Subject: Case packing cell with a parallel robot

We build packing machines to order, mostly for small food makers who want one machine each. They still put bags into cases by hand. We'd like a self-contained packing cell with a four-axis parallel robot, about 15 a year. It should be middle-priced: cost matters, but not at the expense of downtime.

The usual bag is 200 x 150 mm, weighs 0.5 kg and is up to 50 mm thick. Bags arrive anywhere on a belt, at any angle. Six 30 mm bags go into each open case, at 25 bags a minute averaged over case changes. The robot must be rated for 3 kg on top of its gripping gear, as some buyers pack heavier goods. A load must not fall if power or air fails.

The neighbouring conveyors are fixed. Bags come in at the front, 755 mm above the floor. Erected FEFCO 0201 cases, 260 x 190 x 190 mm with 95 mm flaps standing up, come in at the rear and leave at the front, 620 mm above the floor. The two centre lines are 365 mm apart. The buyers' conveyors end in guard tunnels against the cell.

Everything, controls included, must fit within 1,850 mm wide, 2,300 mm deep and 2,850 mm high, and weigh no more than 1,200 kg. Supply is three-phase 200 V, 4 kW, and air at 0.5 MPa. Rooms are dry but dusty, up to 35 °C, and machines are wiped with damp cloths.

Guarding must follow ISO 10218-2. Opening a door must stop all motion, and a trapped person must be freed without drive power.

We weld, machine, wire and assemble ourselves. Foundries, moulders, sheet-metal and plastics shops, printers, platers and the usual component dealers are within reach.

## Design

**1. What 25 bags a minute asks of the robot**

Six bags take 14.4 s. A case change costs about 2.3 s: lifting the gate, running the next case 655 mm at 0.43 m/s, and clamping it. That leaves 2.0 s a bag. With 0.5 s for gripping and letting go, each one-way trip gets 0.75 s.

The trip is 190 mm up, 365 mm across and, for the first bag in a case, 322 mm down. Stopping at each corner, it needs about 18 m/s²; I design for 20. The moving mass is estimated at 8.7 kg: platform and wrist drive 2, hand and spindle 2.8, half the rods 0.9, load 3. The inertia force is 8.7 x 20 = 174 N.

**2. One robot over two parallel lanes**

The bag belt and the case lane run side by side at the given heights. The robot hangs between them, so the pick lies 322 mm from its centre and the set-down 204 mm.

The arms are 360 mm between centres and the rods 880 mm. Rods of 700 mm would be more compact, but fail: at the set-down, with an arm and its rods in one line, 748 mm is needed. With the chosen sizes no arm goes lower than 63° at either point, or about 67° for a bag 50 mm off the belt's middle, within its 102°.

**3. The wrist motor rides on the platform**

A motor in the base with a telescoping shaft would keep weight off the platform. It would also put sliding splines and two universal joints over open food cases. A 100 W servo and 15:1 reducer on the platform weigh 0.79 kg, which costs 0.79 x 20 = 16 N of inertia force. I accept that. The flexing cable's type stays open: it must be rated for 25 x 60 x 2,000 = 3 million cycles a year.

A half turn in 0.6 s needs 35 rad/s². Allowing 0.03 kg m² for hand and load, that is 1.1 N m against 4.3 rated. The spindle runs in two preloaded 7004 angular contact bearings.

**4. Arm drives**

With the platform centred, the most loaded arm sees 174 x 0.88 x 0.36 = 55 N m from accelerating that mass. Weight adds about 15 N m, and the inertia of arm and rotor roughly 20. A 1 kW servo through a 31:1 planetary reducer gives 92 N m rated and 275 at peak. The reducer takes 150 and 315, and its own output bearings carry the arm. The brake holds 3.8 x 31 = 118 N m.

Eleven M6 screws of class 12.9 hold the arm by friction: 11 x 12 kN x 0.15 x 0.025 m = 495 N m. A dowel only clocks it. Urethane buffers on hardened pins stand just past each arm's range; whether they stop it at full speed must be worked out.

**5. Light arms, and rods that come off before they break**

Each arm is a closed box of two milled 6061 halves, dowelled, bonded and screwed. The rods are 20 x 1.5 mm aluminium tube. Peak motor torque puts about 480 N into each. The load hangs about 560 mm below the lower balls, so 20 m/s² sideways also tilts the platform with some 50 N m. That adds 2/3 x 50 / 0.80 / 0.13 = 320 N to one rod of a pair. Together that is 800 N; Euler buckling over 880 mm is 3.3 kN.

Bought rod ends would need greasing and would have play. Instead, hardened stainless balls of 20 mm run in acetal liners, and two springs of 150 N pull each pair of rods together. A side blow pops the rods off. The liner's bore runs straight for 2.1 mm past the ball's equator, so the rod's own load finds no flare to cam it off.

**6. A hand that reaches into the case**

Four 60 mm bellows cups cover 160 x 126 mm, inside the bag's 200 x 150. Turned lengthways in the case they clear its walls by 29 mm at the sides. They hold 4 x 95 = 380 N; 3 kg at 20 m/s² upward needs 3 x 29.8 = 89 N. Sideways, at a friction coefficient of 0.5, it is 3 x (9.8 + 20 / 0.5) = 149 N; the film's own value must be measured. A slim 35 mm stem carries them down between the flaps.

The ejector's supply valve is normally open and the ejector has a non-return valve. Only the blow-off valve lets the load go.

**7. Finding bags and parting cases**

Mechanical guides could square the bags, but would need resetting for each size. A camera finds place and angle, and the belt's encoder follows each bag to the pick.

Two 32 mm cylinders clamp the case being filled, with 402 N each. A finger on the left pad sets its place. Behind it a gate blade holds the queue, and a second pair of clamps holds the case after that, so the blade comes down into a gap. Two toed-in rods gather the side flaps upright.

**8. A welded frame with the arms rising through the roof**

At the top of their travel the arm tips stand 231 mm above the axes, while the roof beams' underside is only 140 mm above. A closed roof plate would block them. Three 100 mm beams pass beside the arms instead and carry a plate whose three seats are faced after welding.

Bolted aluminium section was the alternative. At equal section it bends three times as far as steel. The posts and most rails are 100 x 100 x 5 steel tube.

Frame and cabinets leave gaps that an arm fits through: 60 mm between the supply cabinet and the front right post, 140 mm between the drive cabinet and the front left post, and 215 mm between the front's low and bottom rails. The panes above the cabinets have legs that cover the first two, and a screwed-on 2 mm sheet closes the third. The 100 mm between frame and floor are still open, as said below.

**9. Stopping, freeing and cooling**

Four doors have two coded switches each. They, both stop buttons and an interlock plug act through a two-channel safety relay. It takes torque off the servo drives, drops the contactors ahead of all drives, vents the cylinders and shuts the brakes. Three guarded buttons release the arm brakes with the drives off.

The cabinets sit low inside the frame. A filter fan of 80 m³/h carries 27 W/K, so 240 W of losses, an allowance, warms the drive cabinet by 9 K.

**10. Cables**

The robot's lines unplug on the roof and run unbroken through one conduit into a motor cover. Wrist cable, hand cable and air tube follow one arm and one rod, with a loop at each joint.

**Making, at 15 a year**

- Frame: sawn tube and laser-cut plate, welded, then drilled, tapped and painted.
- Base lobes and arm halves: milled from plate. Patterns for these precise pieces would still leave most of the machining.
- Motor covers: sand-cast, since 45 deep hollow shells a year would waste much metal if milled.
- Guards: laser-cut sheet with broken edges, and routed polycarbonate.
- Cabinets, stands and brackets: laser-cut and folded, with bend radii and open corners.
- Rollers, ball studs, sockets and spindle: turned.
- Wrist can: sintered PA12, with brass inserts and sleeves where screws bear.
- Bought: motors, reducers, bearings, cylinders, valves, sensors, controls and feet.

**Assembly and service**

1. Weld the frame, face the robot's seats, paint, level.
2. Screw the lobes together, then ream and dowel them as a set. Fit drives, covers and arms.
3. Bolt the robot under the roof plate. Add platform, rods and hand.
4. Bring in the lanes, clamps, gate and camera.
5. Fit ducts, cabinets, controls and guards. Test every stop and calibrate.

A motor cover comes off at any arm angle, and rods come off by unhooking their springs.

**Check against the brief**

- 25 bags a minute: to be tested; the torque above holds for the centred platform only, and has to be worked out at pick and set-down too.
- Bags at any place and angle on the belt: to be tested with the camera.
- 3 kg payload: to be tested at the edge of reach and on real bag film.
- Bags 50 mm thick: to be tested. The cups travel 975 mm above the floor and the flaps end at 905, which leaves 20 mm for sag.
- Conveyor interfaces: met, at 755, 620 and 365 mm.
- Envelope: met, at 1,656 x 2,084 x 2,578 mm over handles, switches and roof connectors, within 1,850 x 2,300 x 2,850.
- Mass: first estimated at 900 kg; the pieces' volumes and listed weights add up to nearer 1,015. Both are under 1,200; to be weighed.
- Supply: motors and 24 V supply add up to 3.5 kW of rated output, which leaves 0.5 of the 4 kW for losses; the cycle's draw is to be worked out, then measured. Cylinders and ejector are sized for 0.5 MPa.
- Load kept on power or air failure: provided for; holding time to be tested.
- 35 °C, dust and damp wiping: to be tested, after working out how warm the motors get in their closed covers.
- ISO 10218-2: missed, until guards and doors are sure to stop the loaded hand and nobody can reach in under the frame, as said below; then to be assessed on the finished line.
- Release without drive power: circuits provided, but dead in a mains failure, as they live on the 24 V supply: a backup battery must be added; to be assessed on the finished line.
- Door stop: missed. Only friction keeps the raised gate from sinking once its cylinder is vented, and the run-down of arms and belts must be measured: if a hand can get from an opened door to a piece still moving, the doors need locks. Constant-force springs could carry the gate's 2.6 kg, but 25 / 6 = 4.2 case changes a minute make 250 strokes an hour, or 500,000 in a year of 2,000 hours, and such springs commonly last some tens of thousands. Before release, a rod lock that shuts when vented and opens by hand must be worked out, with its room and its air line.
- Middle price: not costed; parts and hours are still to be priced.

Weak spots I don't accept: only the controller keeps the hand off frame and guards. Before release, the guards and their screws must be shown to stop the loaded hand at full arm speed, or be made stronger, at some cost and weight. The doors, which only magnets hold shut, need latches that withstand the same blow and open from inside by hand. For both, the energy of that blow, arms and motors included, has to be worked out, and a trial must bear it out. An arm fits under the frame, 100 mm above the floor, and can reach the case belt, whose lower run is at 577 mm. Before release, screwed-on skirts must narrow that gap until no hand fits through, with notches for mains cord and air hose. The front opening and the rear case tunnel are safe only if the neighbours' tunnels cover them, and the cell must not run without them. At each buyer's, we keep the main switch padlocked until we have checked that the tunnels keep hands out of reach and come off only with a tool. The model doesn't yet have the gate's rod lock, the backup battery for the brake release, the door latches or the skirts under the frame, and its guards and their screws are not yet strengthened.

Also open: the case lane's motor cable passes only 5.5 mm under a clamp yoke, and needs clips there that the model lacks.

design.py (build123d, millimetres) builds the pieces and their assembly, and ends with product, the parts list, where each made piece names the folder of its shop programs. Its other words: bodies: what moves as one, the first standing still; joins: how the copies of a body hold; joints: a tree, each at 0 in the pose drawn; stops: copies that meet at the end of a range; loops: pins that close a linkage; couples: gears, screws, belts and cables; springs: their two ends; cables: drawn only; order: each copy with the way it comes from, and how far; show: about six seconds of the product at work; yearly: how many are made in a year; spec: the ratings, loads, sizes and flows of such a product; drives: what moves each axis; tools: tool points with their payload; tolerances: datums, sizes and fits that matter, by piece. Part 1 of 6:

FILE: design.py
"""Delta robot case packer: a welded cell with a four-axis parallel robot in its roof, a product belt and a case lane."""

import math
from bisect import bisect
from contextlib import contextmanager
from functools import cache
from itertools import accumulate

from build123d import *


X, Y, Z = Vector(1, 0, 0), Vector(0, 1, 0), Vector(0, 0, 1)
STAND = (Align.CENTER, Align.CENTER, Align.MIN)
HANG = (Align.CENTER, Align.CENTER, Align.MAX)
PITCH = {3: 0.5, 4: 0.7, 5: 0.8, 6: 1, 8: 1.25, 10: 1.5, 12: 1.75, 20: 2.5}  # ISO metric coarse
CLEAR = {3: 3.4, 4: 4.5, 5: 5.5, 6: 6.6, 8: 9, 10: 11, 12: 13.5}  # ISO 273 medium
G18, G14 = (9.73, 0.907), (13.16, 1.337)  # ISO 228 G1/8 and G1/4: diameter, pitch


def grid(xs, ys):
    return [(x, y) for x in xs for y in ys]


def ring(diameter, count, start=0):
    turns = [math.radians(start + 360 * k / count) for k in range(count)]
    return [(diameter / 2 * math.cos(a), diameter / 2 * math.sin(a)) for a in turns]


def turned_by(points, angle):
    c, s = math.cos(math.radians(angle)), math.sin(math.radians(angle))
    return [(x * c - y * s, x * s + y * c, *rest) for x, y, *rest in points]


def blend(ball, neck, radius):
    """Where a blend between a ball and its neck meets the neck (z), and the ball (r, z)."""
    z = math.sqrt((ball + radius) ** 2 - (neck + radius) ** 2)
    return z, ((neck + radius) * ball / (ball + radius), z * ball / (ball + radius))


# ---------------------------------------------------------------- frame
SIDE, FRONT, REAR = 755, -940, 940  # outer faces
POST, SLIM, TUBE_WALL, TUBE_R = 100, 50, 5, 8
INNER = SIDE - POST
MIDDLE = 50  # centre of the middle posts
BOTTOM, LOW, WAIST, TOP = 100, 515, 1180, 2480  # underside of the frame; tops of the low, waist and top rails
ROOF = TOP - POST
ROOF_RAIL_Y = 300
REAR_MULLION_X, REAR_MULLION_W = -262, 75
BEAM_OFFSET = 150  # the roof beams pass the robot's centre at this distance, clear of the raised arms
BRACE_Y = -150
VENT = 6
EDGE_BREAK = 0.3  # at 45 degrees: the tubes' sawn ends and the mouths of their holes, and the cut edges of plates and sheets that a hand meets
CAP_T, FOOT_PLATE_T = 4, 20
GUSSET, GUSSET_T, GUSSET_SET = (160, 260), 8, 32
PAD, PAD_Z, PAD_HOLES = (90, 190, 15), 195, grid([0], [-50, 0, 50])
INFEED_HOLES = [(-600, 465), (-520, 465)]
FOOT_D, FOOT_THREAD, FOOT_H = 60, 20, 140
FRAME_EARTH, EARTH_STUD_H = (560, 45, LOW), 22

# ---------------------------------------------------------------- guards
PANE_T, SHEET_T = 5, 2
LEFT_PANE_AT = (-353, 1162)
LEFT_PANE = [(6, 0, 3), (342, 0, 3), (342, 1262, 3), (-342, 1262, 3), (-342, 306, 3), (6, 306, 10)]
LEFT_PANE_HOLES = grid([-325, 325], [638, 1242]) + [(-325, 335), (325, 36)]
LEFT_PANE_GRIPS = [(-172, 638), (172, 638)]
GRIP_SPAN, GRIP_RISE, GRIP_D = 110, 42, 16
RIGHT_PANE_AT, RIGHT_PANE = (-LEFT_PANE_AT[0], LEFT_PANE_AT[1]), (684, 1262)
RIGHT_PANE_HOLES = grid([-325, 325], [36, 638, 1242])
APRON_AT, APRON = (0, 485), (1400, 675)
APRON_CUT = [(-485, 30, 60), (345, 30, 3), (345, 443, 3), (-28, 443, 3), (-28, 645, 60), (-485, 645, 60)]
APRON_HOLES = grid([-682, 682], [20, 660])
FRONT_SKIRT = [(-652, 170, 3), (652, 170, 3), (652, 445, 3), (-652, 445, 3)]  # from the floor; it closes the slot under the front low rail
FRONT_SKIRT_HOLES = grid([-635, 0, 635], [185, 430])
INFEED_PANE, INFEED_PANE_AT = (516, 228), (-260, 559)  # on the apron, over the top of its cut-out
INFEED_PANE_HOLES, INFEED_PANE_NUTS = grid([-504, -16], [660]), grid([-504, -16], [460])
PANE_Z, PANE_H, PANE_ROWS = 1784, 1232, [-570, 0, 570]
SIDE_PANE_Y, SIDE_PANE_W, SIDE_PANE_HOLES = 470, 810, grid([-390, 390], PANE_ROWS)
REAR_PANE_X, REAR_PANE_W, REAR_PANE_HOLES = 216, 948, grid([-459, 459], PANE_ROWS)
YELLOW_AT, YELLOW = (-478, 1400), (424, 2000)
YELLOW_HOLES = grid([-197, 197], [-200, 380, 950]) + grid([197], [-935]) + grid([-197], [-935])
YELLOW_PORTS, PORT_D = [(-8, 466), (-8, 372)], 30
SKIRT_Z = 175
SKIRT = [(-366, 0, 3), (366, 0, 3), (366, 130, 5), (405, 130, 3), (405, 370, 3), (-405, 370, 3), (-405, 130, 3), (-366, 130, 5)]
SKIRT_HOLES = grid([-390, 390], [150, 350])
LEFT_LOW_PANE = [(-30, 800, 3), (702, 800, 10), (702, 170, 3), (870, 170, 3), (870, 1110, 3), (-30, 1110, 3)]  # as seen from outside, from the floor
LEFT_LOW_PANE_HOLES = grid([855], [185, 500, 815, 1095]) + grid([-15], [815, 1095]) + [(420, 1095), (720, 185)]
RIGHT_LOW_PANE = [(-870, 170, 3), (-782, 170, 3), (-782, 600, 10), (30, 600, 3), (30, 1050, 3), (10, 1050, 5), (10, 1110, 3), (-870, 1110, 3)]
RIGHT_LOW_PANE_HOLES = grid([-855, -420, -20], [1095]) + grid([-855, 15], [615, 855]) + grid([-855], [185, 400])  # its leg covers the gap between supply cabinet and post
BAY_PANE = [(-400, 547, 3), (400, 547, 3), (400, 970, 3), (362, 970, 5), (362, 1110, 3), (-362, 1110, 3), (-362, 970, 5), (-400, 970, 3)]  # above the skirts
BAY_PANE_HOLES = grid([-385, 385], [565, 950]) + grid([-345, 0, 345], [1095])
REAR_SHEET = [(-683, 170, 3), (683, 170, 3), (683, 398, 3), (264, 398, 3), (264, 1110, 3), (-683, 1110, 3)]
REAR_SHEET_HOLES = grid([-670, -200, 245], [185, 465, 1095]) + grid([670], [185, 380]) + [(-670, 780)]
TUNNEL, TUNNEL_Z, DEAD_PLATE = (280, 400, 230), (616, 930), (200, 76)  # the cases come in through it; width, length, sides
ROOF_SHEET, ROOF_SHEET_Y, ROOF_SHEET_HOLES = (1300, 640), 595, grid([-600, 0, 600], [-295, 295])
ROOF_CORNER, ROOF_CORNER_AT, ROOF_CORNER_HOLES = (356, 448), (522, 50), grid([-155, 155], [-200, 213])
DOOR_GAP, DOOR_W, DOOR_H, DOOR_Z = 4, 414, 1190, 1780
DOOR_OPEN = {"right front": 180, "right rear": 145, "left front": 167, "left rear": 174}
DOOR_GRIP_X, HINGE_Y, HINGE_HOLES = 380, 400, grid([18], [-22, 22])
HINGE, KNUCKLE = (27, 70, 5), 12  # a leaf: width, length, thickness
STILE, STILE_X, STILE_HOLES = (15, 1130, 20), 408, grid([0], [-540, -180, 180, 540])  # stiffens the door's free edge
STRIKE, STRIKE_AT, STRIKE_HOLES = (50, 20, 8), grid([DOOR_GRIP_X], [-582, 582]), grid([-17, 17], [0])
CATCH, CATCH_HOLES = (60, 20, 24), grid([-22, 22], [0])

# ---------------------------------------------------------------- robot
ROBOT_X, ROBOT_Y, AXIS_Z = -15, -330, 2240
HEADINGS = (-60, 60, 180)  # where the three arms point
PIVOT, ARM, ROD, PLATFORM_R, PAIR = 240, 360, 880, 70, 130
ARM_RANGE, WRIST_RANGE = (-40, 102), (-180, 180)  # arms: up, down
LEAN = math.degrees(math.asin((PIVOT + ARM - PLATFORM_R) / ROD))
PLATFORM_Z = AXIS_Z - ROD * math.cos(math.radians(LEAN))

# Along an arm's axis, sizes count from the arm's middle plane toward its motor.
BASE_TOP, BASE_BOTTOM, LOBE_R = 122, -92, 92
LOBE_IN, LOBE_OUT = 45, 100
TIE_HOLES = [(-135, -62), (-135, 75)]  # each lobe is screwed to the mitred end of the next
TIE_DOWELS, TIE_DOWEL_DEPTH = [(-135, -80), (-135, 102)], 15  # and pinned to it, in holes drilled and reamed through both once all three are screwed together
CABLE_WAY_X, CABLE_WAY = -82, (28, 52)  # from each cover into the lobe
CHANNEL_X, CHANNEL_H, CHANNEL_Z, UNDERCUT, UNDERCUT_R = (-290, -105), 72, (56, 88), 19, 30  # and on to the room between the lobes
MOUNT_HOLES, KEY_HOLE = [(185, -72), (235, -72)], 22  # the screws go in through the roof beams
MOUNT_DOWEL, MOUNT_DOWEL_DEPTH, MOUNT_SLOT = (210, -72), 14, 4  # three dowels in radial slots centre and clock the robot
ZERO_AT, ZERO_D, ZERO_DEPTH = (82, 28), 6, 8  # a pin through the lobe into the level arm finds the encoder's zero
LIFT_TURN, LIFT_Z, LIFT_FLAT = 35, 80, 1  # an eye bolt stands on a flat on each lobe's shoulder
LIFT_THREAD, LIFT_COLLAR, LIFT_RING = (8, 13), (20, 6), (20, 36)  # DIN 580 M8
LID_R, LID_T, LID_SCREWS = 92, 4, grid([-60, 60], [-72])
LID_PORTS, LID_PORT_TURN = grid([0], [21, 42, 63]), 160  # wrist cable, air, hand cable
PORT_THREAD, SMALL_PORT_THREAD, PORT_PLAY = (16, 1.5), (12, 1.5), 0.3
NOSE_Z, NOSE_L, NOSE_THREAD, PLUG_SET, PLUG_D, PLUG_L = 15, 20, (16, 0.75), 12, 18.5, 48  # the plugs pass the arm's ports
HAND_PLUG_THREAD, HAND_PLUG_D, HAND_PLUG_SEAT = (12, 1), 15, 8  # IEC 61076-2-101 M12: the 24 V hand line can't be plugged into the wrist's M16 socket
LID_HOLES = [p for k in range(3) for p in turned_by(LID_SCREWS, 120 * k)]
PLATE_T, PLATE_BLANK_T = ROOF - AXIS_Z - BASE_TOP, 20
PLATE_SEAT = [(-118, -104, 8), (272, -104, 8), (272, -40, 8), (-118, -40, 8)]  # one for each lobe, faced after welding
PLATE_JIG_HOLE = (225, -180)
PLATE_LEG = [(260, -215, 10), (260, -50, 10), (185, -50, 20), (185, 110, 20)]

REDUCER_RATIO, REDUCER_FACE = 31, 38
REDUCER_SEAT, REDUCER_L, REDUCER_PILOT, REDUCER_FLANGE, REDUCER_FLANGE_T = 30, 150, 90, 118, 8
REDUCER_HOLES = ring(109, 8, 22.5)
OUTPUT_D, OUTPUT_HOLES, OUTPUT_PIN = 63, ring(50, 12)[1:], ring(50, 12)[0]  # ISO 9409-1-50, with the extra holes of a high-torque flange
OUTPUT_PIN_SEAT, OUTPUT_PIN_SLOT = 8, 8.5  # the h8 dowel slides into the flange's H7 hole, and the arm's blind slot shuts it in
INPUT_HUB = dict(d=46, low=126, top=143, screw=5, offset=15, seat=5, turn=0)  # the reducer's slit hub, which one screw shuts on the motor's keyed shaft
HUB_SLIT, HUB_PLAY, SHAFT_PLAY = 1, 1.5, 0.01
SERVO, SERVO_L, SERVO_PILOT, SERVO_SHAFT, SERVO_HOLES = 80, (105, 38, 28), 70, 19, ring(90, 4, 45)  # motor, brake, encoder
BUFFER_D, BUFFER_L, BUFFER_PIN, BUFFER_SEAT = 40, 40, 20, 40  # urethane on a hardened pin
BUFFER_BORE = BUFFER_PIN - 0.04  # S7: the pin is pressed in
BUFFER_AT = [(-28, 80), (-60, -72)]  # just past the arm's range

GASKET_T, GASKET_GAP = 1.5, 1.25
COVER_L, COVER_WALL, COVER_RIM, COVER_DRAFT = 310, 5, 18, 1.5  # the core's edges are rounded to R2
COVER_ROWS = [(x, -h, h, -inner, outer, (2.2, 5), 0) for x, h, inner, outer in ((0, 75, 106, 75), (60, 74, 105, 74), (130, 70, 102, 71), (COVER_L, 67, 98, 67))]
COVER_END = (20, "flat")
COVER_MOUTH = [(-96, -54, 26), (56, -54, 53), (56, 54, 53), (-96, 54, 26)]
COVER_HOLES = [(-86, 58), (-86, -58)]  # screwed from the arm's side, behind its swing
LUG_HOLES, LUG_W, LUG_T, LUG_REACH = grid([0], [-84, 84]), 18, 12, 91  # screwed from the motor's side, so the cover comes off at any angle of the arm
LUG_STOCK, LUG_CUTTER, LUG_CUTTER_Y = 2, (50, 4), 102  # a disc cutter makes the seats of the screws' heads
DRAIN_AT, DRAIN_D, DRAIN_HEAD = (42, 74.5, 0), 20, (28, 5)  # under each cover
RIB_X, RIB_Z, RIB_T, RIB_RAMP = (95, 190), (-19, 0, 19), 5, 30  # the cover is the motor's heat sink: its ribs bear on a soft pad on each side
HEAT_PAD, HEAT_PAD_GAP = (46, 92, 5), 3.5
BULGE_X, BULGE_D, BULGE_TOP = (158, 244), 78, 126  # room for the motor's plugs
INLET_X, INLET_D, INLET_TOP, INLET_THREAD, INLET_WALL = 78, 64, 116, (40, 1.5), 5
FED = 1  # the arm whose cover takes the conduit, and which carries the wrist's cables and air
ROOF_DUCT_Y, CONDUIT_D, CONDUIT_BORE, CONDUIT_SEAT = -40, 34.5, 29, 16
INLET_NUT_H, INLET_THREAD_L, INLET_GLAND_H = 5, 11, 42  # the conduit's gland, from the inlet's face
CONDUIT_VIA, CONDUIT_BEND = [(240, ROOF_DUCT_Y, 280), (360, ROOF_DUCT_Y, 280), (360, -200, 280), (215, -175, 215)], 65  # from the middle of the robot
HARNESS = {"Power": (73, -520), "Signal": (93, -320)}  # the robot's two connectors on the top left rail, sizes 10B and 16B: length, place
HOOD_W, HOOD_Z, HOOD_GLAND, HOOD_GLAND_Z = 43, (53, 98), (28, 24), (26, 75)
HOOD_FOOT, HOOD_FOOT_T, HOOD_SCREW_X = 10, 5, 20
AIR_UNION, AIR_UNION_AT, AIR_UNION_HOLES = (13, 36), (-672, -760), [(-14, 0)]

ARM_SHAPE = [(-48, -48, 48, 45, 6), (8, -48, 50, 45, 6), (55, -32, 64, 43, 5), (105, -11, 79, 40, 4), (160, 4, 86, 38, 4),  # x, underside, top, half the width, fullness
             (220, 9, 80, 37, 4), (280, 2, 58, 37, 4), (325, -11, 35, 37, 4), (352, -17, 20, 37, 4), (378, -17, 17, 37, 4)]
ARM_ROWS = [(x, low, high, -half, half, n, 0) for x, low, high, half, n in ARM_SHAPE]
ARM_ENDS = dict(start=(48, "z"), end=(17, "z"))
ARM_END, ARM_HUB_HALF, ARM_WEB, ARM_MOUTH, ARM_DOWELS = 377.5, 42, 26, 66, [(-42, 0), (340, 5)]
ARM_ROOMS = [  # depth from the middle plane, radius of the screws' bosses, outline
    (ARM_WEB, 8, [(-36, -36, 35), (22, -36, 20), (55, -25, 60), (105, -4, 60), (160, 11, 60), (220, 16, 60), (280, 8, 60), (322, -3, 10), (322, 30, 10),
               (280, 51, 60), (220, 73, 60), (160, 79, 60), (105, 72, 60), (55, 56, 60), (10, 36, 10), (-36, 36, 35)]),
    (31, 11, [(50, -18, 10), (105, 4, 60), (160, 19, 60), (220, 23, 60), (262, 20, 10), (262, 51, 10), (220, 66, 60), (160, 71, 60), (105, 64, 60), (50, 46, 10)])]
ARM_PORT_AT, ARM_PORT_D, DOWEL_SLOT = (280, 30), 20, 2
ARM_SCREWS, ARM_SCREW_Z, ARM_SCREW_DEPTH = [(70, -15), (62, 54), (200, 18), (200, 71), (331, 17)], 20, 17  # they tie the halves together
ARM_ROOM_R = 8.5
STUD_SEAT, SPOT_D = 35, 26
HUB_CAP = [(ARM_PORT_D / 2, 0), (29, 0), (29, -8), (32.2, -8), (ARM_MOUTH / 2 - 0.05, -7), (ARM_MOUTH / 2 - 0.05, 0), (38, 0), (38, 2), (36, 4), (ARM_PORT_D / 2, 4)]
CAP_SEAL, CAP_GROOVE_D, CAP_GROOVE_W, CAP_GROOVE_Z = (62, 2), 62.8, 2.6, -4  # the O-ring is squeezed by 20%, and its grip holds the cap

BALL_D, BALL_FLAT, STUD_NECK, STUD_AF, STUD_THREAD_L = 20, 8.5, 8, 13, 14
STUD_L = PAIR / 2 - STUD_SEAT
NECK_BLEND, RELIEF_BLEND = 2.5, 0.75
NECK_Z, (BLEND_R, BLEND_Z) = blend(BALL_D / 2, STUD_NECK / 2, NECK_BLEND)
BALL_STUD = [(0, -STUD_L - STUD_THREAD_L), (3, -STUD_L - STUD_THREAD_L), (4, -STUD_L - STUD_THREAD_L + 1), (4, -STUD_L - 2.5), (3.1, -STUD_L - 2.5), (3.1, -STUD_L),
             (8, -STUD_L), (8, -24), (STUD_NECK / 2, -17), (STUD_NECK / 2, -NECK_Z), (BLEND_R, -BLEND_Z, -NECK_BLEND), (math.sqrt(BALL_D**2 / 4 - BALL_FLAT**2), BALL_FLAT, BALL_D / 2), (0, BALL_FLAT)]
ROD_D, ROD_WALL, ROD_OFFSET = 20, 1.5, 3  # the tube lies a little outside the ball's centre
EYE_R, EYE_HALF, EYE_HOLE, STEM_L, SPIGOT_L, ANCHOR_Z = 15.5, 5.5, 17, 58, 30, 50
EYE_NECK = 10
EYE_NECK_Z, EYE_BLEND = blend(EYE_R, EYE_NECK / 2, NECK_BLEND)
SOCKET = [(0, -EYE_R), (*EYE_BLEND, EYE_R), (EYE_NECK / 2, EYE_NECK_Z, -NECK_BLEND), (EYE_NECK / 2, 18), (ROD_D / 2, 30), (ROD_D / 2, STEM_L), (8.45, STEM_L), (8.45, STEM_L + SPIGOT_L - 1),
          (7.45, STEM_L + SPIGOT_L), (6, STEM_L + SPIGOT_L), (6, STEM_L), (0, STEM_L)]
SEAT_R, LINER_R, LINER_LIP, LINER_TOP = 11.5, BALL_D / 2 + 0.05, EYE_HALF - ROD_OFFSET, 7
LINER_LEAD_IN = 0.4  # the bore runs on straight past the ball's equator, so a rod's load has no flare to cam it off
LINER = [(LINER_R + LINER_LEAD_IN, -LINER_LIP), (SEAT_R + 0.02, -LINER_LIP), (SEAT_R + 0.02, 0), (math.sqrt(SEAT_R**2 - LINER_TOP**2), LINER_TOP, SEAT_R + 0.02),
         (math.sqrt(LINER_R**2 - LINER_TOP**2), LINER_TOP), (LINER_R, 0, -LINER_R), (LINER_R, LINER_LEAD_IN - LINER_LIP)]
ANCHOR_L, ANCHOR_EYE, ANCHOR_THREAD = 11, 6, (6, 10)
SPRING_D, SPRING_WIRE, SPRING_COILS, SPRING_FREE = 20, 2.8, 17, 80  # 6.2 N/mm: 150 N on each pair of balls
SPRING_L = PAIR + 2 * ROD_OFFSET - ROD_D - 2 * ANCHOR_EYE
CLIP_Z, CLIP_REACH = (160, 440, 720), 17

# Platform and wrist, from the plane of the lower balls.
STAR_T, STAR_BORE, STAR_HUB_R, STAR_SPOKE, STAR_BAR = 20, 40, 41, 26, 20
WRIST_HOLES, CAN_HOLES, RETAINER_HOLES = ring(56, 4, 45), ring(94, 3), ring(50, 3)
WRIST_RATIO, WRIST_GEAR_L, WRIST_SERVO, WRIST_SERVO_L, WRIST_SERVO_HOLES = 15, 54, 40, 78, ring(46, 2, 0)
WRIST_SERVO_SHAFT, WRIST_INPUT_HUB = 8, dict(d=24, low=42, top=50, screw=3, offset=7.5, seat=3.5, turn=45)
WRIST_PILOT, WRIST_ZERO_R = 35, 58  # a pin through platform and hand plate finds the wrist's zero
BEARING_7004, BEARING_6002 = (20, 42, 12), (15, 32, 9)  # bore, outside, width
BEARING_LOW, BEARING_GAP, FLANGE_Z = -44, 6, -68
SPINDLE_SEAT, HOUSING_SEAT = BEARING_7004[0] + 0.01, BEARING_7004[1] - 0.01  # k5 and K6; shoulders, locknut and retainer hold the rings
BEARING_TOP = BEARING_LOW + 2 * BEARING_7004[2] + BEARING_GAP
HOUSING_LOW, HOUSING_TOP = BEARING_LOW + 0.4, STAR_T / 2 - 0.5  # the outer rings stand proud, so that the retainer nips them
HOUSING = [(21.5, HOUSING_LOW), (28.5, HOUSING_LOW), (29, HOUSING_LOW + 0.5), (29, -32), (33, -24), (33, -STAR_T / 2), (STAR_BORE / 2 - 0.02, -STAR_T / 2), (STAR_BORE / 2 - 0.02, HOUSING_TOP - 0.5), (19.5, HOUSING_TOP),
           (WRIST_PILOT / 2, HOUSING_TOP), (WRIST_PILOT / 2, BEARING_TOP), (HOUSING_SEAT / 2, BEARING_TOP), (HOUSING_SEAT / 2, HOUSING_LOW + 0.5)]
FLANGE_D, FLANGE_T, FLANGE_PILOT, FLANGE_HOLES, FLANGE_PIN = 40, 12, 20, ring(31.5, 4), ring(31.5, 1, 45)[0]  # ISO 9409-1-31.5-4-M5
SPINDLE_BORE, SPINDLE_KEY, SPINDLE_THREAD, THREAD_TOP = 10, (3, 6.4), (20, 1), -7.5  # DIN 6885 key, KM4 nut
SHAFT_COLLAR, SHAFT_COLLAR_SCREW, SPINDLE_TOP = (14, 30, 11), (-4, 10.5), 4  # it shuts the spindle's slit nose on the reducer's shaft
KEY_WAY_Z, KEY_WAY_D = SPINDLE_TOP - SHAFT_COLLAR[2] / 2, 8  # a hexagon key reaches the collar through platform and housing
SPINDLE = [(FLANGE_PILOT / 2 + 0.5, FLANGE_Z), (FLANGE_D / 2 - 0.5, FLANGE_Z), (FLANGE_D / 2, FLANGE_Z + 0.5), (FLANGE_D / 2, FLANGE_Z + FLANGE_T), (13, FLANGE_Z + FLANGE_T), (12, FLANGE_Z + FLANGE_T + 1, -1),
           (12, BEARING_LOW), (SPINDLE_SEAT / 2, BEARING_LOW), (SPINDLE_SEAT / 2, THREAD_TOP - 0.5), (9.4, THREAD_TOP), (SHAFT_COLLAR[0] / 2, THREAD_TOP), (SHAFT_COLLAR[0] / 2, SPINDLE_TOP - 0.3), (6.7, SPINDLE_TOP),
           (SPINDLE_BORE / 2, SPINDLE_TOP), (SPINDLE_BORE / 2, FLANGE_Z + 6), (FLANGE_PILOT / 2, FLANGE_Z + 6), (FLANGE_PILOT / 2, FLANGE_Z + 0.5)]
INNER_SPACER, OUTER_SPACER, RETAINER = (20.1, 26, BEARING_GAP), (36, 41.9, BEARING_GAP), (36, 58, 3)  # bore, outside, length; the spacers are ground as a pair
CAN_D, CAN_H, CAN_WALL, CAN_EAR_T, CAN_PORT_Z, CAN_PORT_TURN = 74, 138, 2.5, 5, 28, 60
CAN_SOCKET, CAN_SOCKET_T, CAN_SOCKET_HOLES, CAN_INSERT = 28, 3, grid([-11, 11], [-11, 11]), (4, 6)  # a flanged socket on four brass inserts
CAN_SLEEVE = (4.3, 6.08, CAN_EAR_T)  # takes the screw's load off the plastic

# Hand, from the tool flange.
HAND_PLATE, HAND_PLATE_X, HAND_PLATE_HOLES, HAND_GRIP = (136, 50, 12), 4, grid([41, 61], [-14, 14]), 13.5
HAND_SPIGOT_D, HAND_SPIGOT_H, HAND_DOWELS = FLANGE_PILOT - 0.03, 4, [(31, 0), (57, 0)]
HAND_BODY = [(24, 0, 1), (72, 0, 1), (72, -66, 5), (28, -66, 7), (28, -89, 1), (-24, -89, 1), (-24, -81, 2), (-6, -81, 8), (4, -62, 10), (4, -18, 6), (24, -18, 7)]
HAND_BODY_T, HAND_WINDOW, HAND_FOOT_HOLES, FILTER_Z = 44, (20, -43, 20), grid([-17, 14], [-14, 14]), -40
MANIFOLD, MANIFOLD_BORE_Z, STEM_SEAT = (60, 45, 52), -18, 22
SUPPLY_BORE, SUCTION_BORE, SUCTION_L, SEAL_LEAD_IN = 8.8, 11.8, 38, 0.4  # the ejector's nose seals in the supply bore, and it draws from the wider one
EJECTOR_SEAL, EJECTOR_SEAL_Z = (6, 1.5), -42
SWITCH_X, BLOW_X = -5, 13  # vacuum switch and blow-off valve, on the manifold's rear
STEM_D, STEM_WALL, HAND_STEM_L = 35, 2, 262
STEM_PIN, STEM_PIN_SET = (5, 45), 13  # ISO 8752: at each end a pin, drilled through both pieces in a jig, carries the load and sets the cups square
SUCTION_TUBE, SUCTION_SEAT, SUCTION_X = (6, 8), 4, 9  # inside the stem, which thus needn't be emptied, and beside its pins
CUP_BAR, CUP_SEAT, CUP_BORE_Z, CUP_BORE = (134, 104, 35), 10, -19, 8.5
CUP_BAR_QUARTER = [(CUP_BAR[0] / 2, 10, 10), (60, CUP_BAR[1] / 2, 3), (40, CUP_BAR[1] / 2, 3), (40, 10, 6.5), (26, 10, 6.5), (14, 24, 10)]
CUP_BOSS_D, CUP_BOSS_H = 46, STEM_SEAT - CUP_SEAT
CUP_X, CUP_Y, CUP_D, CUP_H = 50, 33, 60, 49
CUPS = grid([-CUP_X, CUP_X], [-CUP_Y, CUP_Y])

# ---------------------------------------------------------------- conveyors
ROLLER_D, BELT_T, CHEEK_T, CHEEK_UP, CHEEK_DOWN, BELT_PLAY = 40, 1.5, 5, 17, 45, 4
CROWN = 0.3  # each roller's outer quarters taper by this, which keeps the belt on track
TAKE_UP, SLACK_OFF, CHEEK_NOSE = 20, 12, 30  # the idler's travel out and in
CONVEYORS = {  # centre, belt width, height of the belt's top, idler, drive roller, stands (web, and the way its foot points), motor side, sensors
    "Product": dict(x=-275, width=250, top=755, front=-905, rear=180, stands=((-885, -1), (20, 1)), side=-1, sensors=(-770,)),
    "Case": dict(x=90, width=210, top=620, front=-875, rear=850, stands=((-885, -1), (20, 1), (860, 1)), side=1, sensors=(-420, 18)),
}
STAND_T, STAND_EAR, STAND_FOOT, STAND_HOLES, STAND_HOLE_Z, STAND_BOLT = 5, 70, 48, (22, 56), -35, 30
STAND_TAPS = {"Product": grid([-85, 85], [30, 140]), "Case": grid([-80, 80], [50])}  # for the ribs and the nose bar
STAND_RIB, NOSE_BAR = (30, 140, 6), (216, 15, 5)
BED_T, BED_SKIRT, BED_END, BED_HOLE_Z = 2, 28, 34, 2
PLATE_BEND_R = 12  # in 6 and 8 mm plate
CLINCH_HOLE = 5.4  # for an M4 self-clinching nut
TENSION, TENSION_X, TENSION_HOLES, WASHER_T = (12, 30, 10), 24, grid([0], [-9, 9]), 1.6  # its screw pushes the idler's
JOURNAL_D, JOURNAL_L, DRIVE_END_L, DRIVE_FLAT, DRIVE_FLAT_FROM = 15, 30, 66, 6.5, 28
BLOCK_HOLES, COLLAR_R, COLLAR_Z = grid([-26.5, 26.5], [0]), 12.5, 19
GEARHEAD, GEARHEAD_SET, GEARHEAD_HOLES = (80, 34), 24, grid([-30, 30], [-35])
SENSOR_HOLES, SENSOR_Z = grid([-6, 6], [0]), -22
CAMERA, CAMERA_Z, CAMERA_HOLES, LENS = (56, 38, 66), 1152, grid([-36, 36], [0]), (40, 8, 42)  # behind the waist rail: it finds each pack's place and angle on the belt
END_STOP_Y, END_STOP_Z, END_STOP_T, END_STOP_EAR, END_STOP_HOLES = 60, (24.5, 85), 3, 58, grid([-45, -20], [-18])  # it keeps a missed pack on the belt
RAIL_D, RAIL_Z, RAIL_Y, RAIL_FLARE, RAIL_FLARE_L, RAIL_R = 16, 660, (-570, 700), 10, 120, 60  # the lane's side rails open toward the infeed
RAIL_POST, RAIL_POST_T, RAIL_POST_Y, RAIL_POST_HOLES = 32, 4, (-510, 150, 660), grid([-8, 8], [STAND_HOLE_Z])
CLAMP_Y, CLAMP_Z, CLAMP_STROKE, CLAMP_BODY, CLAMP_HOLES, CLAMP_PORT = -610, 699, 25, (47, 69), grid([-16.25, 16.25], [-16.25, 16.25]), 8.2  # ISO 21287, bore 32
CLAMP_TRAVEL = CLAMP_STROKE - 1  # to the case's side; the rest of the stroke squeezes it
CLAMP_ROD_OUT = 7 + CLAMP_TRAVEL
CLAMP_PAD, CLAMP_PAD_W = [(0, 28, 3), (-16, 28, 0), (-16, -24, 6.5), (-84, -24, 3), (-84, -53, 3), (0, -53, 3)], 50
PAD_LEAD_IN = 5  # at 30 degrees
FINGER, FINGER_AT, FINGER_HOLES = (70, 25, 8), (-20, -38), grid([-45, -20], [-38])  # the left pad waits shut, and the case runs up to its finger
PAD_SLEEVE, PAD_COLLAR, PAD_WELL = (8.4, 11.9, 6), (22, 2), 17  # the sleeve takes the screw's load off the plastic, and its collar pushes the pad
TIE, TIE_Z, TIE_END_HOLES = (40, 20), -37, (-10, 10)  # between the lane's cheeks, under the belt
YOKE_T, YOKE_W, YOKE_HOLES = 8, 70, grid([-70, 70], [0])  # the two cylinders push against each other through it
CASE, CASE_T = (190, 260, 190), 3  # FEFCO 0201; it comes from the rear and leaves at the front
CASE_FLAP, CASE_Y = CASE[0] / 2, CLAMP_Y - CLAMP_PAD_W / 2 + CASE[1] / 2
HOLD_Y = 315  # a second pair of clamps holds the queue's second case by its front end while the first leaves, so the blade comes down into a gap
CLAMP_PAIRS = {"clamp": (CLAMP_Y, 0, 0), "hold": (HOLD_Y, 180, -CLAMP_TRAVEL)}  # place; turn, which lifts the pads' tails over the side rails; where the rods stand

# ---------------------------------------------------------------- cross bar and what it carries
BAR, BAR_Z = (1460, 50, 20), 1240
BAR_Y = MIDDLE + POST / 2
BAR_HOLES = grid([-705, 705], [-12, 12])
VALVE_BOX, VALVE_BOX_T, VALVE_BOX_X, VALVE_BOX_TOP, VALVE_HOLES = (300, 300, 240), 4, -220, 1272, grid([-60, 60], [0])
STOP_X, STOP_Y, STOP_FACE_Z, STOP_STROKE, STOP_BODY, STOP_HOLES = 270, 48, 1138, 160, (54, 265), grid([-19, 19], [-19, 19])  # ISO 15552, bore 40
STOP_BRACKET_W, STOP_BRACKET_T, STOP_BRACKET_HOLES, STOP_ROD = 72, 6, grid([0], [-14, 14]), 16
STOP_PLATE_X, STOP_PLATE_Y, STOP_PLATE_T, STOP_RIB, STOP_BLADE = (-230, 120), (-24, 62), 4, 30, (100, 168)  # the blade holds the next case back, in the middle of the lane
SLIDE_X, SLIDE_L = (90, 365), 330  # two rods guide it and take the cases' push
SLIDE_BUSH, SLIDE_FLANGE, SLIDE_HOLES = (28, 70), (48, 6), ring(38, 4, 45)
GUIDE_X, GUIDE_D, GUIDE_R, GUIDE_DROP, GUIDE_REACH, GUIDE_TOE = (-50, 230), 16, 40, 395, 640, 3.2  # they close in, and gather the side flaps upright
GUIDE_BLOCK, GUIDE_BLOCK_HOLES, GUIDE_SLIT = (50, 40, 35), grid([-16, 16], [0]), 1.5
FLAP_SENSOR_X, FLAP_SENSOR_HOLES = 135, grid([-16, 16], [0])
FLAP_SENSOR, FLAP_LENS_Y = (44, 48, 24), 26  # it stands out behind the bar, and looks down at the case that waits at the blade
DUMP_VALVE, DUMP_VALVE_DROP, DUMP_VALVE_HOLES = (90, 70, 45), 15, grid([-35, 35], [0])  # behind the valve box

# ---------------------------------------------------------------- cabinets, ducts, operator box
LIP = 25
CABINETS = {  # side, length, height, depth, cable holes in the front wall (from the back wall, height), their size, screws in the rear wall, earth stud
    "Drive": dict(side=-1, length=696, height=602, depth=316, ports=[(125, 317), (125, 428), (125, 540)], port=50, rear=[(268, 150), (268, 500), (60, 265)], earth=(250, 170)),
    "Supply": dict(side=1, length=776, height=400, depth=203, ports=[(50, 120)], port=30, rear=[(155, 130), (155, 330)], earth=(-230, 90)),
}
PLATE_SET, MOUNTING_T, EAR = 20, 4, 12
LOUVRE, LOUVRES = (6, 60), grid(range(-240, 241, 24), [527])  # the fan's air leaves above the drives
FAN_AT, FAN_CUT = (-140, 105), 125  # the usual square cut-out of a filter fan, below the arm drives
FAN_GRILLE, FAN_GRILLE_T, FAN_DEPTH, FAN_D, FAN_HUB = 150, 6, 56, 114, 50
FAN_SLOT, FAN_SLOT_PITCH, FAN_SLOTS = (100, 6), 9, 11
FAN_CLIP, FAN_CLIP_T, FAN_BARB = (30, 20), 1.5, (1.2, 5)
MAINS_AT, MAINS_D, MAINS_THREAD = (-340, 60), 12, (32, 1.5)  # the cord comes up through the supply cabinet's floor
CONTROLS = {  # cabinet, width, height, depth, places on the mounting plate
    "Arm servo drive": ("Drive", 85, 150, 170, [(-250, 440), (-140, 440), (-30, 440)]),
    "Wrist servo drive": ("Drive", 40, 150, 130, [(60, 440)]),
    "Conveyor drive": ("Drive", 45, 120, 100, [(150, 440), (220, 440)]),
    "Drive protector": ("Drive", 36, 80, 70, [(60, 200)]),
    "Machine controller": ("Drive", 200, 90, 90, [(-120, 170)]),
    "Encoder battery": ("Drive", 24, 36, 34, [(-250, 300), (-140, 300), (-30, 300), (60, 300)]),
    "Drive terminal strip": ("Drive", 100, 50, 45, [(160, 200)]),
    "Diode module": ("Drive", 45, 70, 60, [(200, 305)]),
    "Main breaker": ("Supply", 54, 90, 70, [(-290, 240)]),
    "Contactor": ("Supply", 45, 80, 85, [(-190, 240), (-120, 240)]),
    "Safety relay": ("Supply", 23, 100, 110, [(-40, 240)]),
    "Power supply": ("Supply", 60, 125, 120, [(60, 240)]),
    "Supply protector": ("Supply", 36, 80, 70, [(122, 300)]),
    "Terminal strip": ("Supply", 150, 50, 45, [(230, 240)]),
    "Circuit protector": ("Supply", 45, 90, 80, [(340, 240)]),
}
PULLS, PULL_HOLES = [(-155, 268), (-290, 188)], grid([0], [-28, 28])
DUCT, DUCT_WALL, SLOT, SLOT_PITCH = (60, 80), 2, 10, 20
DUCTS = {"Floor": 1290, "Post": 2090, "Short": 560}
DESK, DESK_AT, DESK_BACK, DESK_BACK_T = (300, 296, 58), (-502, 1314), (-198, 152, -150, 150), 3
DESK_TUBES, TUBE_PORT = (-118, -104), 10
DESK_TUBE_Z = (1290, 1270)  # each air tube passes the back's window clear of its cut edge, and enters a slot of the post duct
DESK_POSTS, DESK_MOUNTS = grid([-132, 132], [-130, 130]), [(-180, -120), (-180, 0), (-180, 120)]
PANEL, PANEL_CUT, PANEL_AT, SCREEN = (246, 170), (230, 154), (0, 38), (162, 100)
PANEL_KEY, PANEL_KEYS = (16, 9), grid([-32, 0, 32], [-70]) + grid([-103, 103], [0])
BUTTON_Y, BUTTON_PITCH, BUTTON_FIRST, STOP_BUTTON_X = -88, 33, -116, 96
STATION, STATION_AT, STATION_HOLES = (70, 105), (50, 1110), grid([-24, 24], [-42, 42])[::3]
INTERLOCK, INTERLOCK_AT, INTERLOCK_HOLES = (32, 95, 34), (46, 1240), grid([0], [-38, 38])
INTERLOCK_SOCKET, INTERLOCK_KNOB, INTERLOCK_KNOB_Z = (14, 20), 22, 72
RELEASE, RELEASE_AT, RELEASE_HOLES, RELEASE_BUTTONS = (46, 150, 44), (62, 1090), grid([0], [-64, 64]), grid([0], [-36, 0, 36])  # on the middle left post, beside the door
ISOLATOR, ISOLATOR_AT, ISOLATOR_HOLES, ISOLATOR_GLANDS = (70, 120, 80), (720, 900), grid([-22, 22], [-50, 50])[::3], (-17, 17)  # on the rear right post
REGULATOR_AT, REGULATOR_HOLES = (-722, 1565), grid([0], [-30, 30])
AIR_SET_AT, AIR_SET_HOLES = (-580, 2410), grid([-70, 70], [0])
BOARD, BOARD_R, BOARD_AT, BOARD_T, BOARD_HOLES, BOARD_LIFT = (78, 52), 2, (0, -17), 1.6, grid([-35, 35], [-22, 22]), 15
BOARD_PLUGS = {"trunk": (-14, -20), "hand": (16, -20), "arm 1": (-20, 20), "arm 2": (0, 20), "arm 3": (20, 20)}
BOARD_POSTS = [(x + BOARD_AT[0], y + BOARD_AT[1]) for x, y in BOARD_HOLES]


# ================================================================ features
def facing(at, way, across=None):
    """A place whose z axis points along way."""
    return Location(Plane(Vector(at), x_dir=across, z_dir=way))


def at_height(points, z):
    return [(x, y, z) for x, y in points]


def bore(d, depth):
    """A hole down from each place."""
    Cylinder(d / 2, depth, align=HANG, mode=Mode.SUBTRACT)


def tapped(d, depth, pitch=None):
    """A blind tapped hole; its core is drilled three pitches deeper."""
    pitch = pitch or PITCH[d]
    bore(d, depth)
    bore(round(d - pitch, 1), depth + 3 * pitch)


def outline(corners):
    """A sketch through corners (x, y, radius)."""
    with BuildSketch() as sketch:
        Polygon(*[c[:2] for c in corners], align=None)
        for x, y, r in corners:
            if r:
                fillet(sketch.vertices().sort_by_distance((x, y, 0))[0], r)
    return sketch.sketch


def oblong(w, h, r=3, x=0, y=0):
    return [(x - w / 2, y - h / 2, r), (x + w / 2, y - h / 2, r), (x + w / 2, y + h / 2, r), (x - w / 2, y + h / 2, r)]


def plate(corners, t, *holes, windows=()):
    """A flat piece on z = 0; holes: (diameter, places)."""
    with BuildPart() as part:
        with BuildSketch():
            add(outline(corners))
            for window in windows:
                add(outline(window), mode=Mode.SUBTRACT)
            for d, places in holes:
                with Locations(*places):
                    Circle(d / 2, mode=Mode.SUBTRACT)
        extrude(amount=t)
    return part.part


def brushed(blank, axis=Axis.Z):
    """A piece too large to tumble: the rims of its two outermost faces along the axis are broken with a brush."""
    with BuildPart() as part:
        add(blank)
        sides = part.faces().filter_by(axis).sort_by(axis)
        chamfer([edge for side in (sides[0], sides[-1]) for edge in side.outer_wire().edges()], EDGE_BREAK)
    return part.part


def revolved(profile):
    """A round piece about z. A point (r, z, R) is reached by an arc, counterclockwise if R is positive."""
    with BuildPart() as part:
        with BuildSketch(Plane.XZ):
            with BuildLine():
                for a, b in zip(profile, profile[1:] + [profile[0][:2]]):
                    if len(b) > 2:
                        RadiusArc(a[:2], b[:2], -b[2])
                    elif math.dist(a[:2], b) > 1e-6:
                        Line(a[:2], b)
            make_face()
        revolve(axis=Axis.Z)
    return part.part


def bush(inside, outside, length, z=0):
    return revolved([(inside / 2, z), (outside / 2, z), (outside / 2, z + length), (inside / 2, z + length)])


def block(w, h, z0, z1, r=0, x=0, y=0):
    with BuildPart() as part:
        with BuildSketch(Plane.XY.offset(z0)):
            add(outline(oblong(w, h, r, x, y)))
        extrude(amount=z1 - z0)
    return part.part


def hexagon(flats, z0, z1):
    with BuildPart() as part:
        with BuildSketch(Plane.XY.offset(z0)):
            RegularPolygon(flats / 2, 6, major_radius=False)
        extrude(amount=z1 - z0)
    return part.part


def flange(corner, out, up, width, height, t, r=None):
    """A right-angled bend of inside radius r (or t) with its leg. corner: the middle of the sharp outer edge; the sheet runs toward it along out, and the leg stands along up."""
    outer = (r or t) + t
    with BuildPart() as part:
        with BuildSketch(Plane(Vector(corner), x_dir=out, z_dir=out.cross(up))):
            with BuildLine():
                RadiusArc((-outer, 0), (0, outer), -outer)
                Polyline((0, outer), (0, height), (-t, height), (-t, outer))
                RadiusArc((-t, outer), (-outer, t), outer - t)
                Line((-outer, t), (-outer, 0))
            make_face()
        extrude(amount=width / 2, both=True)
    return part.part


def pan(w, h, depth, t):
    """A sheet with four flanges and open corners: its outer face lies on z = 0, the flanges hang down."""
    with BuildPart() as part:
        Box(w - 4 * t, h - 4 * t, t, align=HANG)
        for out, reach, width in ((X, w, h), (-X, w, h), (Y, h, w), (-Y, h, w)):
            add(flange(out * (reach / 2), out, -Z, width - 4 * t - 1, depth, t))
    return part.part


# ================================================================ sculpted bodies
def section(x, y0, y1, z0, z1, n, mid, slope, side):
    """The outline across X at x: y0 to y1 wide at height mid, z0 to z1 high. n: 2 an ellipse, 3 full, 6 nearly square; (above, below) if they differ. Both halves lean in from mid by slope, the draft."""
    y, half, edges = (y0 + y1) / 2, (y1 - y0) / 2, []
    for high, power in zip((z1 - mid, z0 - mid), n if isinstance(n, tuple) else (n, n)):
        if abs(high) < 1e-6:
            edges.append(Edge.make_line((x, y1, mid), (x, y0, mid)))
            continue
        lean = min(slope * abs(high), 0.6 * half)
        turns = [k * math.pi / 400 for k in range(401)]
        rise = [abs(math.sin(t)) ** (2 / power) if 0 < k < 400 else 0 for k, t in enumerate(turns)]
        fine = [Vector(x, y + (half - lean * r) * math.copysign(abs(math.cos(t)) ** (2 / power), math.cos(t)), mid + high * r) for t, r in zip(turns, rise)]
        run = [0, *accumulate((b - a).length for a, b in zip(fine, fine[1:]))]
        spots = [(bisect(run, s := run[-1] * k / 12) - 1, s) for k in range(1, 12)]
        points = [fine[0], *(fine[i] + (fine[i + 1] - fine[i]) * ((s - run[i]) / (run[i + 1] - run[i])) for i, s in spots), fine[-1]]
        ways = [Vector(0, -lean, way * high).normalized() * (run[-1] / 12) for way in (1, -1)]
        edges.append(Edge.make_spline(points, ways, parameters=list(range(13)), scale=False))
    return Wire([edges[side < 0], Edge.make_line((x, y0, mid), (x, y1, mid))] if side else edges)


def rounded(s, depth, how):
    """Rows that close the end s over depth: a "dome", a barrel about "y" or "z" (which narrows at its tip, for draft), or "flat" with an edge of that radius."""
    x, y0, y1, z0, z1, n, mid = s
    y, out = (y0 + y1) / 2, []
    for f in (0.12, 0.2, 0.3, 0.4, 0.5, 0.6, 0.7, 0.8, 0.87, 0.93, 0.97, 0.99, 1):
        fy, fz = {"dome": (f, f), "y": (1, f), "z": (f, 1 - (1 - f) ** 4 * 1.3), "flat": (1, 1)}[how]
        edge = abs(depth) * (1 - f) * (how == "flat")
        out.append((x + depth * (1 - math.sqrt(1 - f * f)), y + (y0 - y) * fy + edge, y + (y1 - y) * fy - edge, mid + (z0 - mid) * fz + edge, mid + (z1 - mid) * fz - edge, n, mid))
    return out


def even(rows, step):
    """Rows at even steps, on curves that pass through the given ones and never overshoot them: a loft through uneven sections bulges."""
    flat = [(*r[:5], *(r[5] if isinstance(r[5], tuple) else (r[5], r[5])), r[6]) for r in rows]
    steps = [math.hypot(b[0] - a[0], max(abs(v - u) for u, v in zip(a[1:5], b[1:5]))) for a, b in zip(flat, flat[1:])]
    rates = [[(v - u) / h for u, v in zip(a, b)] for a, b, h in zip(flat, flat[1:], steps)]
    slopes = [rates[0], *([2 * p * q / (p + q) if p * q > 0 else 0 for p, q in zip(a, b)] for a, b in zip(rates, rates[1:])), rates[-1]]
    out, count = [], max(round(sum(steps) / step), 20)
    for i in range(count):
        s, k = i * sum(steps) / (count - 1), 0
        while k < len(steps) - 1 and s > steps[k]:
            s, k = s - steps[k], k + 1
        t, h = s / steps[k], steps[k]
        r = [(1 + 2 * t) * (1 - t) ** 2 * a + t * (1 - t) ** 2 * h * p + t * t * (3 - 2 * t) * b + t * t * (t - 1) * h * q for a, b, p, q in zip(flat[k], flat[k + 1], slopes[k], slopes[k + 1])]
        out.append((*r[:5], (r[5], r[6]), r[7]))
    return out


def laid(rows, wall, start, end, past, step):
    rows = [(*r[:5], r[5] if len(r) > 5 else 2.5, r[6] if len(r) > 6 else (r[3] + r[4]) / 2) for r in rows]
    if wall:
        slope = lambda k, i: (rows[min(k + 1, len(rows) - 1)][i] - rows[max(k - 1, 0)][i]) / (rows[min(k + 1, len(rows) - 1)][0] - rows[max(k - 1, 0)][0])
        rows = [(r[0], *(r[i] + wall * math.hypot(1, slope(k, i)) * (1 if i % 2 else -1) for i in range(1, 5)), *r[5:]) for k, r in enumerate(rows)]
    for way, how in ((1, start), (-1, end)):
        first, rest = (rows[0], rows[1:]) if way > 0 else (rows[-1], rows[-2::-1])
        first = (first[0] + way * (wall if how else -past * bool(wall)), *first[1:])
        rows = ((rounded(first, way * max(how[0] - wall, 1), how[1]) if how else [first]) + rest)[::way]
    return even(rows, step)


def body(rows, wall=0.0, start=None, end=None, side=0, past=1.0, draft=1.5, at=Plane.XY, step=15):
    """A smooth solid along X through rows (x, y0, y1, z0, z1, n, mid); n and mid may be left off; mid = z0 (a flat bottom) is for solid bodies with square or dome ends only.
    start, end: (depth, "dome", "y", "z" or "flat") closes that end inside the first or last x, round or with an edge radius, and the next row lies further in than depth; None cuts it square and leaves it open.
    With wall: the room inside, which runs past an open end. side: 1 or -1 gives only what lies above or below mid; a room then reaches 1 past it, so that a half shell is the one less the other. at: where X, Y and Z lie."""
    rows = [(*r[:6], r[6] - side * bool(wall)) for r in laid(rows, wall, start, end, past, step)]
    near = [(rows[max(k - 1, 0)], rows[min(k + 1, len(rows) - 1)]) for k in range(len(rows))]
    steep = [min(math.hypot(1, max(abs(b[1] - a[1]), abs(b[2] - a[2])) / (b[0] - a[0])), 4) for a, b in near]
    return Solid.make_loft([at * section(*r, math.tan(math.radians(draft)) * s, side) for r, s in zip(rows, steep)])

# ================================================================ robot: base and drives
ON_AXIS = Pos(PIVOT, 0, 0) * Rot(90, 0, 0)  # x outward, y up, z toward the motor
LOBES = [Rot(0, 0, 120 * k) for k in range(3)]
COVER_ON_AXIS = facing((0, 0, LOBE_OUT + GASKET_GAP), X, Z)
COVER_SEAT = [(-110, -79, 30), (79, -79, 78), (79, 79, 78), (-110, 79, 30)]


FROM_LAST_LOBE = ON_AXIS.inverse() * LOBES[2] * ON_AXIS
TIE_TAPS = [FROM_LAST_LOBE * Pos(x, y, LOBE_IN) for x, y in TIE_HOLES]
EDGE_TAPS = [(ON_AXIS.inverse() * facing((x, y, z), out), d, depth) for holes, z, out, d, depth in ((MOUNT_HOLES, BASE_TOP, Z, 12, 26), (LID_SCREWS, BASE_BOTTOM, -Z, 5, 10)) for x, y in holes]
MITRE_DOWELS = [(FROM_LAST_LOBE * Pos(x, y, LOBE_IN), TIE_DOWEL_DEPTH + 1) for x, y in TIE_DOWELS]
TOP_DOWEL = (ON_AXIS.inverse() * Pos(*MOUNT_DOWEL, BASE_TOP), MOUNT_DOWEL_DEPTH + 1)
LIFT_SEAT = Pos(0, BASE_TOP - LOBE_R, LIFT_Z) * Rot(0, 0, -LIFT_TURN) * facing((0, LOBE_R - LIFT_FLAT, 0), Y, X)
EDGE_TAPS.append((LIFT_SEAT, LIFT_THREAD[0], LIFT_THREAD[1] + 2))


def mitre_x(z):
    """Where a lobe meets the one before it."""
    return -PIVOT - (2 * LOBE_IN + z) / math.sqrt(3)


def lobe_outline():
    return [(mitre_x(LOBE_OUT), BASE_BOTTOM, 0), (LOBE_R, BASE_BOTTOM, LOBE_R), (LOBE_R, BASE_TOP, LOBE_R), (mitre_x(LOBE_OUT), BASE_TOP, 0)]


def channel_outline():
    x0, x1 = CHANNEL_X
    return oblong(x1 - x0, CHANNEL_H, 11, (x0 + x1) / 2)


def make_base_lobe():
    """One of the three that form the robot's base, as a pinwheel; about its arm's axis, y up."""
    seat, thick = REDUCER_FACE + REDUCER_SEAT, LOBE_OUT - LOBE_IN
    with BuildPart() as part:
        with BuildSketch(Plane.XY.offset(LOBE_IN)):
            add(outline(lobe_outline()))
        extrude(amount=thick)
        split(bisect_by=Plane(FROM_LAST_LOBE).offset(LOBE_IN), keep=Keep.BOTTOM)
        split(bisect_by=Plane(LIFT_SEAT), keep=Keep.BOTTOM)
        with BuildSketch(Plane.XY.offset(LOBE_IN)):
            add(outline(channel_outline()))
        extrude(amount=CHANNEL_Z[1] - LOBE_IN, mode=Mode.SUBTRACT)
        add(block(100, CHANNEL_H, *CHANNEL_Z, UNDERCUT_R, x=CHANNEL_X[1] + UNDERCUT - 50), mode=Mode.SUBTRACT)
        add(block(*CABLE_WAY, CHANNEL_Z[0], LOBE_OUT, 8, x=CABLE_WAY_X), mode=Mode.SUBTRACT)
        with Locations((0, 0, LOBE_OUT)):
            bore(REDUCER_FLANGE + 2, LOBE_OUT - seat)
            bore(REDUCER_PILOT, thick)
            with Locations(*COVER_HOLES):
                bore(CLEAR[5], thick)
            with Locations(*LUG_HOLES):
                tapped(5, 14)
            with Locations(*TIE_HOLES):
                bore(CLEAR[10], thick)
                bore(18, 11)
            with Locations(*TIE_DOWELS):
                bore(10, thick)
            with Locations(ZERO_AT):
                bore(ZERO_D, thick)
        with Locations(*at_height(REDUCER_HOLES, seat)):
            tapped(5, 14)
        with Locations(*[facing((x, y, LOBE_IN), -Z) for x, y in COVER_HOLES]):
            bore(10, 12)
        with Locations(*[facing((x, y, LOBE_IN), -Z) for x, y in BUFFER_AT]):
            bore(BUFFER_BORE, BUFFER_SEAT + 1)
        with Locations(*TIE_TAPS):
            tapped(10, 24)
        for at, d, depth in EDGE_TAPS:
            with Locations(at):
                tapped(d, depth)
        for at, depth in (*MITRE_DOWELS, TOP_DOWEL):
            with Locations(at):
                bore(10, depth)
    return part.part


def make_eye_bolt():
    (d, length), (collar, high), (inside, outside) = LIFT_THREAD, LIFT_COLLAR, LIFT_RING
    with BuildPart() as part:
        add(revolved([(0, -length), (0.4 * d, -length), (d / 2, 0.1 * d - length), (d / 2, 0), (collar / 2, 0), (collar / 2, high / 2), (d / 4, high), (0, high)]))
        with Locations(facing((0, 0, outside / 2 + 0.5), Y)):
            Torus((inside + outside) / 4, (outside - inside) / 4)
    return part.part


def make_base_lid():
    return plate([(x, y, 40) for x, y in ring(4 * LID_R, 3, 90)], LID_T, (CLEAR[5], LID_HOLES), (3, BOARD_POSTS),
                 (PORT_THREAD[0] + PORT_PLAY, LID_PORTS[:1]), (SMALL_PORT_THREAD[0] + PORT_PLAY, LID_PORTS[1:]))


def make_brake_board():
    return plate(oblong(*BOARD, BOARD_R), BOARD_T, (3.2, BOARD_HOLES))


def hub_screw(hub):
    """The seat of a clamping hub's screw."""
    return Rot(0, 0, hub["turn"]) * facing((-hub["offset"], hub["seat"], (hub["low"] + hub["top"]) / 2), Y)


def hub_cuts(hub):
    """A clamping hub's two slits, along and across its axis, and the hole for its screw."""
    d, size = hub["d"], hub["screw"]
    with BuildPart() as part:
        with Locations(Rot(0, 0, hub["turn"]) * Pos(-d / 4, 0, hub["low"])):
            Box(d / 2, HUB_SLIT, hub["top"] - hub["low"], align=STAND)
            Box(d / 2, d, HUB_SLIT, align=HANG)
        with Locations(hub_screw(hub)):
            Cylinder(size, d, align=STAND)
            Cylinder(CLEAR[size] / 2, hub["seat"], align=HANG)
            Cylinder(size / 2, d, align=HANG)
    return part.part


def hub_room(hub):
    """The room in which a clamping hub turns, and the hole through which a straight key reaches its screw."""
    with BuildPart() as part:
        with Locations((0, 0, hub["low"] - HUB_PLAY)):
            Cylinder(hub["d"] / 2 + HUB_PLAY, hub["d"], align=STAND)
        with Locations(hub_screw(hub)):
            Cylinder(hub["screw"] + 1, hub["d"], align=STAND)
    return part.part


def make_reducer_housing():
    flange_top = REDUCER_SEAT + REDUCER_FLANGE_T
    with BuildPart() as part:
        add(revolved([(OUTPUT_D / 2 + 0.05, 8), (42, 8), (42, 18), (REDUCER_PILOT / 2 - 0.6, 18), (REDUCER_PILOT / 2 - 0.02, 19), (REDUCER_PILOT / 2 - 0.02, REDUCER_SEAT), (REDUCER_FLANGE / 2, REDUCER_SEAT),
                      (REDUCER_FLANGE / 2, flange_top), (47, flange_top), (47, 112), (38, 115), (17.05, 115), (17.05, 100.1), (38.05, 100.1), (38.05, 19.9), (OUTPUT_D / 2 + 0.05, 19.9)]))
        add(block(SERVO, SERVO, 115, REDUCER_L, 6))
        with Locations((0, 0, REDUCER_L)):
            bore(SERVO_PILOT, 4)
            bore(34.1, 40)
            with Locations(*SERVO_HOLES):
                bore(5, 14)
        add(hub_room(INPUT_HUB), mode=Mode.SUBTRACT)
        with Locations(*at_height(REDUCER_HOLES, flange_top)):
            bore(CLEAR[5], REDUCER_FLANGE_T)
    return part.part


def make_reducer_output():
    with BuildPart() as part:
        add(revolved([(0, 0), (OUTPUT_D / 2 - 0.6, 0), (OUTPUT_D / 2 - 0.03, 0.6), (OUTPUT_D / 2 - 0.03, 20), (38, 20), (38, 100), (6.5, 100), (6.5, 49.9), (0, 49.9)]))
        with Locations(*[facing((x, y, 0), -Z) for x, y in OUTPUT_HOLES]):
            bore(6, 16)
        with Locations(facing((*OUTPUT_PIN, 0), -Z)):
            bore(6, OUTPUT_PIN_SEAT)
    return part.part


def keyed(d, key, z0, z1):
    """A shaft with its parallel key (width, reach from the axis), or the room for them."""
    with BuildPart() as part:
        with Locations((0, 0, z0)):
            Cylinder(d / 2, z1 - z0, align=STAND)
        add(block(key[1], key[0], z0, z1, x=key[1] / 2))
    return part.part


def make_reducer_input():
    r, low, top = INPUT_HUB["d"] / 2, INPUT_HUB["low"], INPUT_HUB["top"]
    with BuildPart() as part:
        add(revolved([(0, 50), (6, 50), (6, 100.2), (17, 100.2), (17, low), (r, low), (r, top), (SERVO_SHAFT / 2 + 0.5, top), (SERVO_SHAFT / 2 - 1, top - 1.5), (0, top - 1.5)]))
        add(keyed(SERVO_SHAFT, (6, 12.3), REDUCER_L - 37, REDUCER_L), mode=Mode.SUBTRACT)
        add(hub_cuts(INPUT_HUB), mode=Mode.SUBTRACT)
    return part.part


def make_servo_stator():
    with BuildPart() as part:
        add(block(SERVO, SERVO, 0, 8, 6))
        add(block(SERVO, SERVO, 8, SERVO_L[0], 3))
        with Locations(*at_height(ring(104, 4, 45), SERVO_L[0])):  # flutes for the flange screws
            bore(26, SERVO_L[0] - 8)
        Cylinder(SERVO_PILOT / 2 - 0.02, 3, align=HANG)
        add(block(22, 30, 70, 98, 3, x=-SERVO / 2 - 11))  # socket for power and brake
        add(revolved([(0, -3), (10.05, -3), (10.05, 13.9), (22.5, 13.9), (22.5, 92.1), (7.55, 92.1), (7.55, SERVO_L[0]), (0, SERVO_L[0])]), mode=Mode.SUBTRACT)
        with Locations(*at_height(SERVO_HOLES, 8)):
            bore(CLEAR[5], 8)
    return part.part
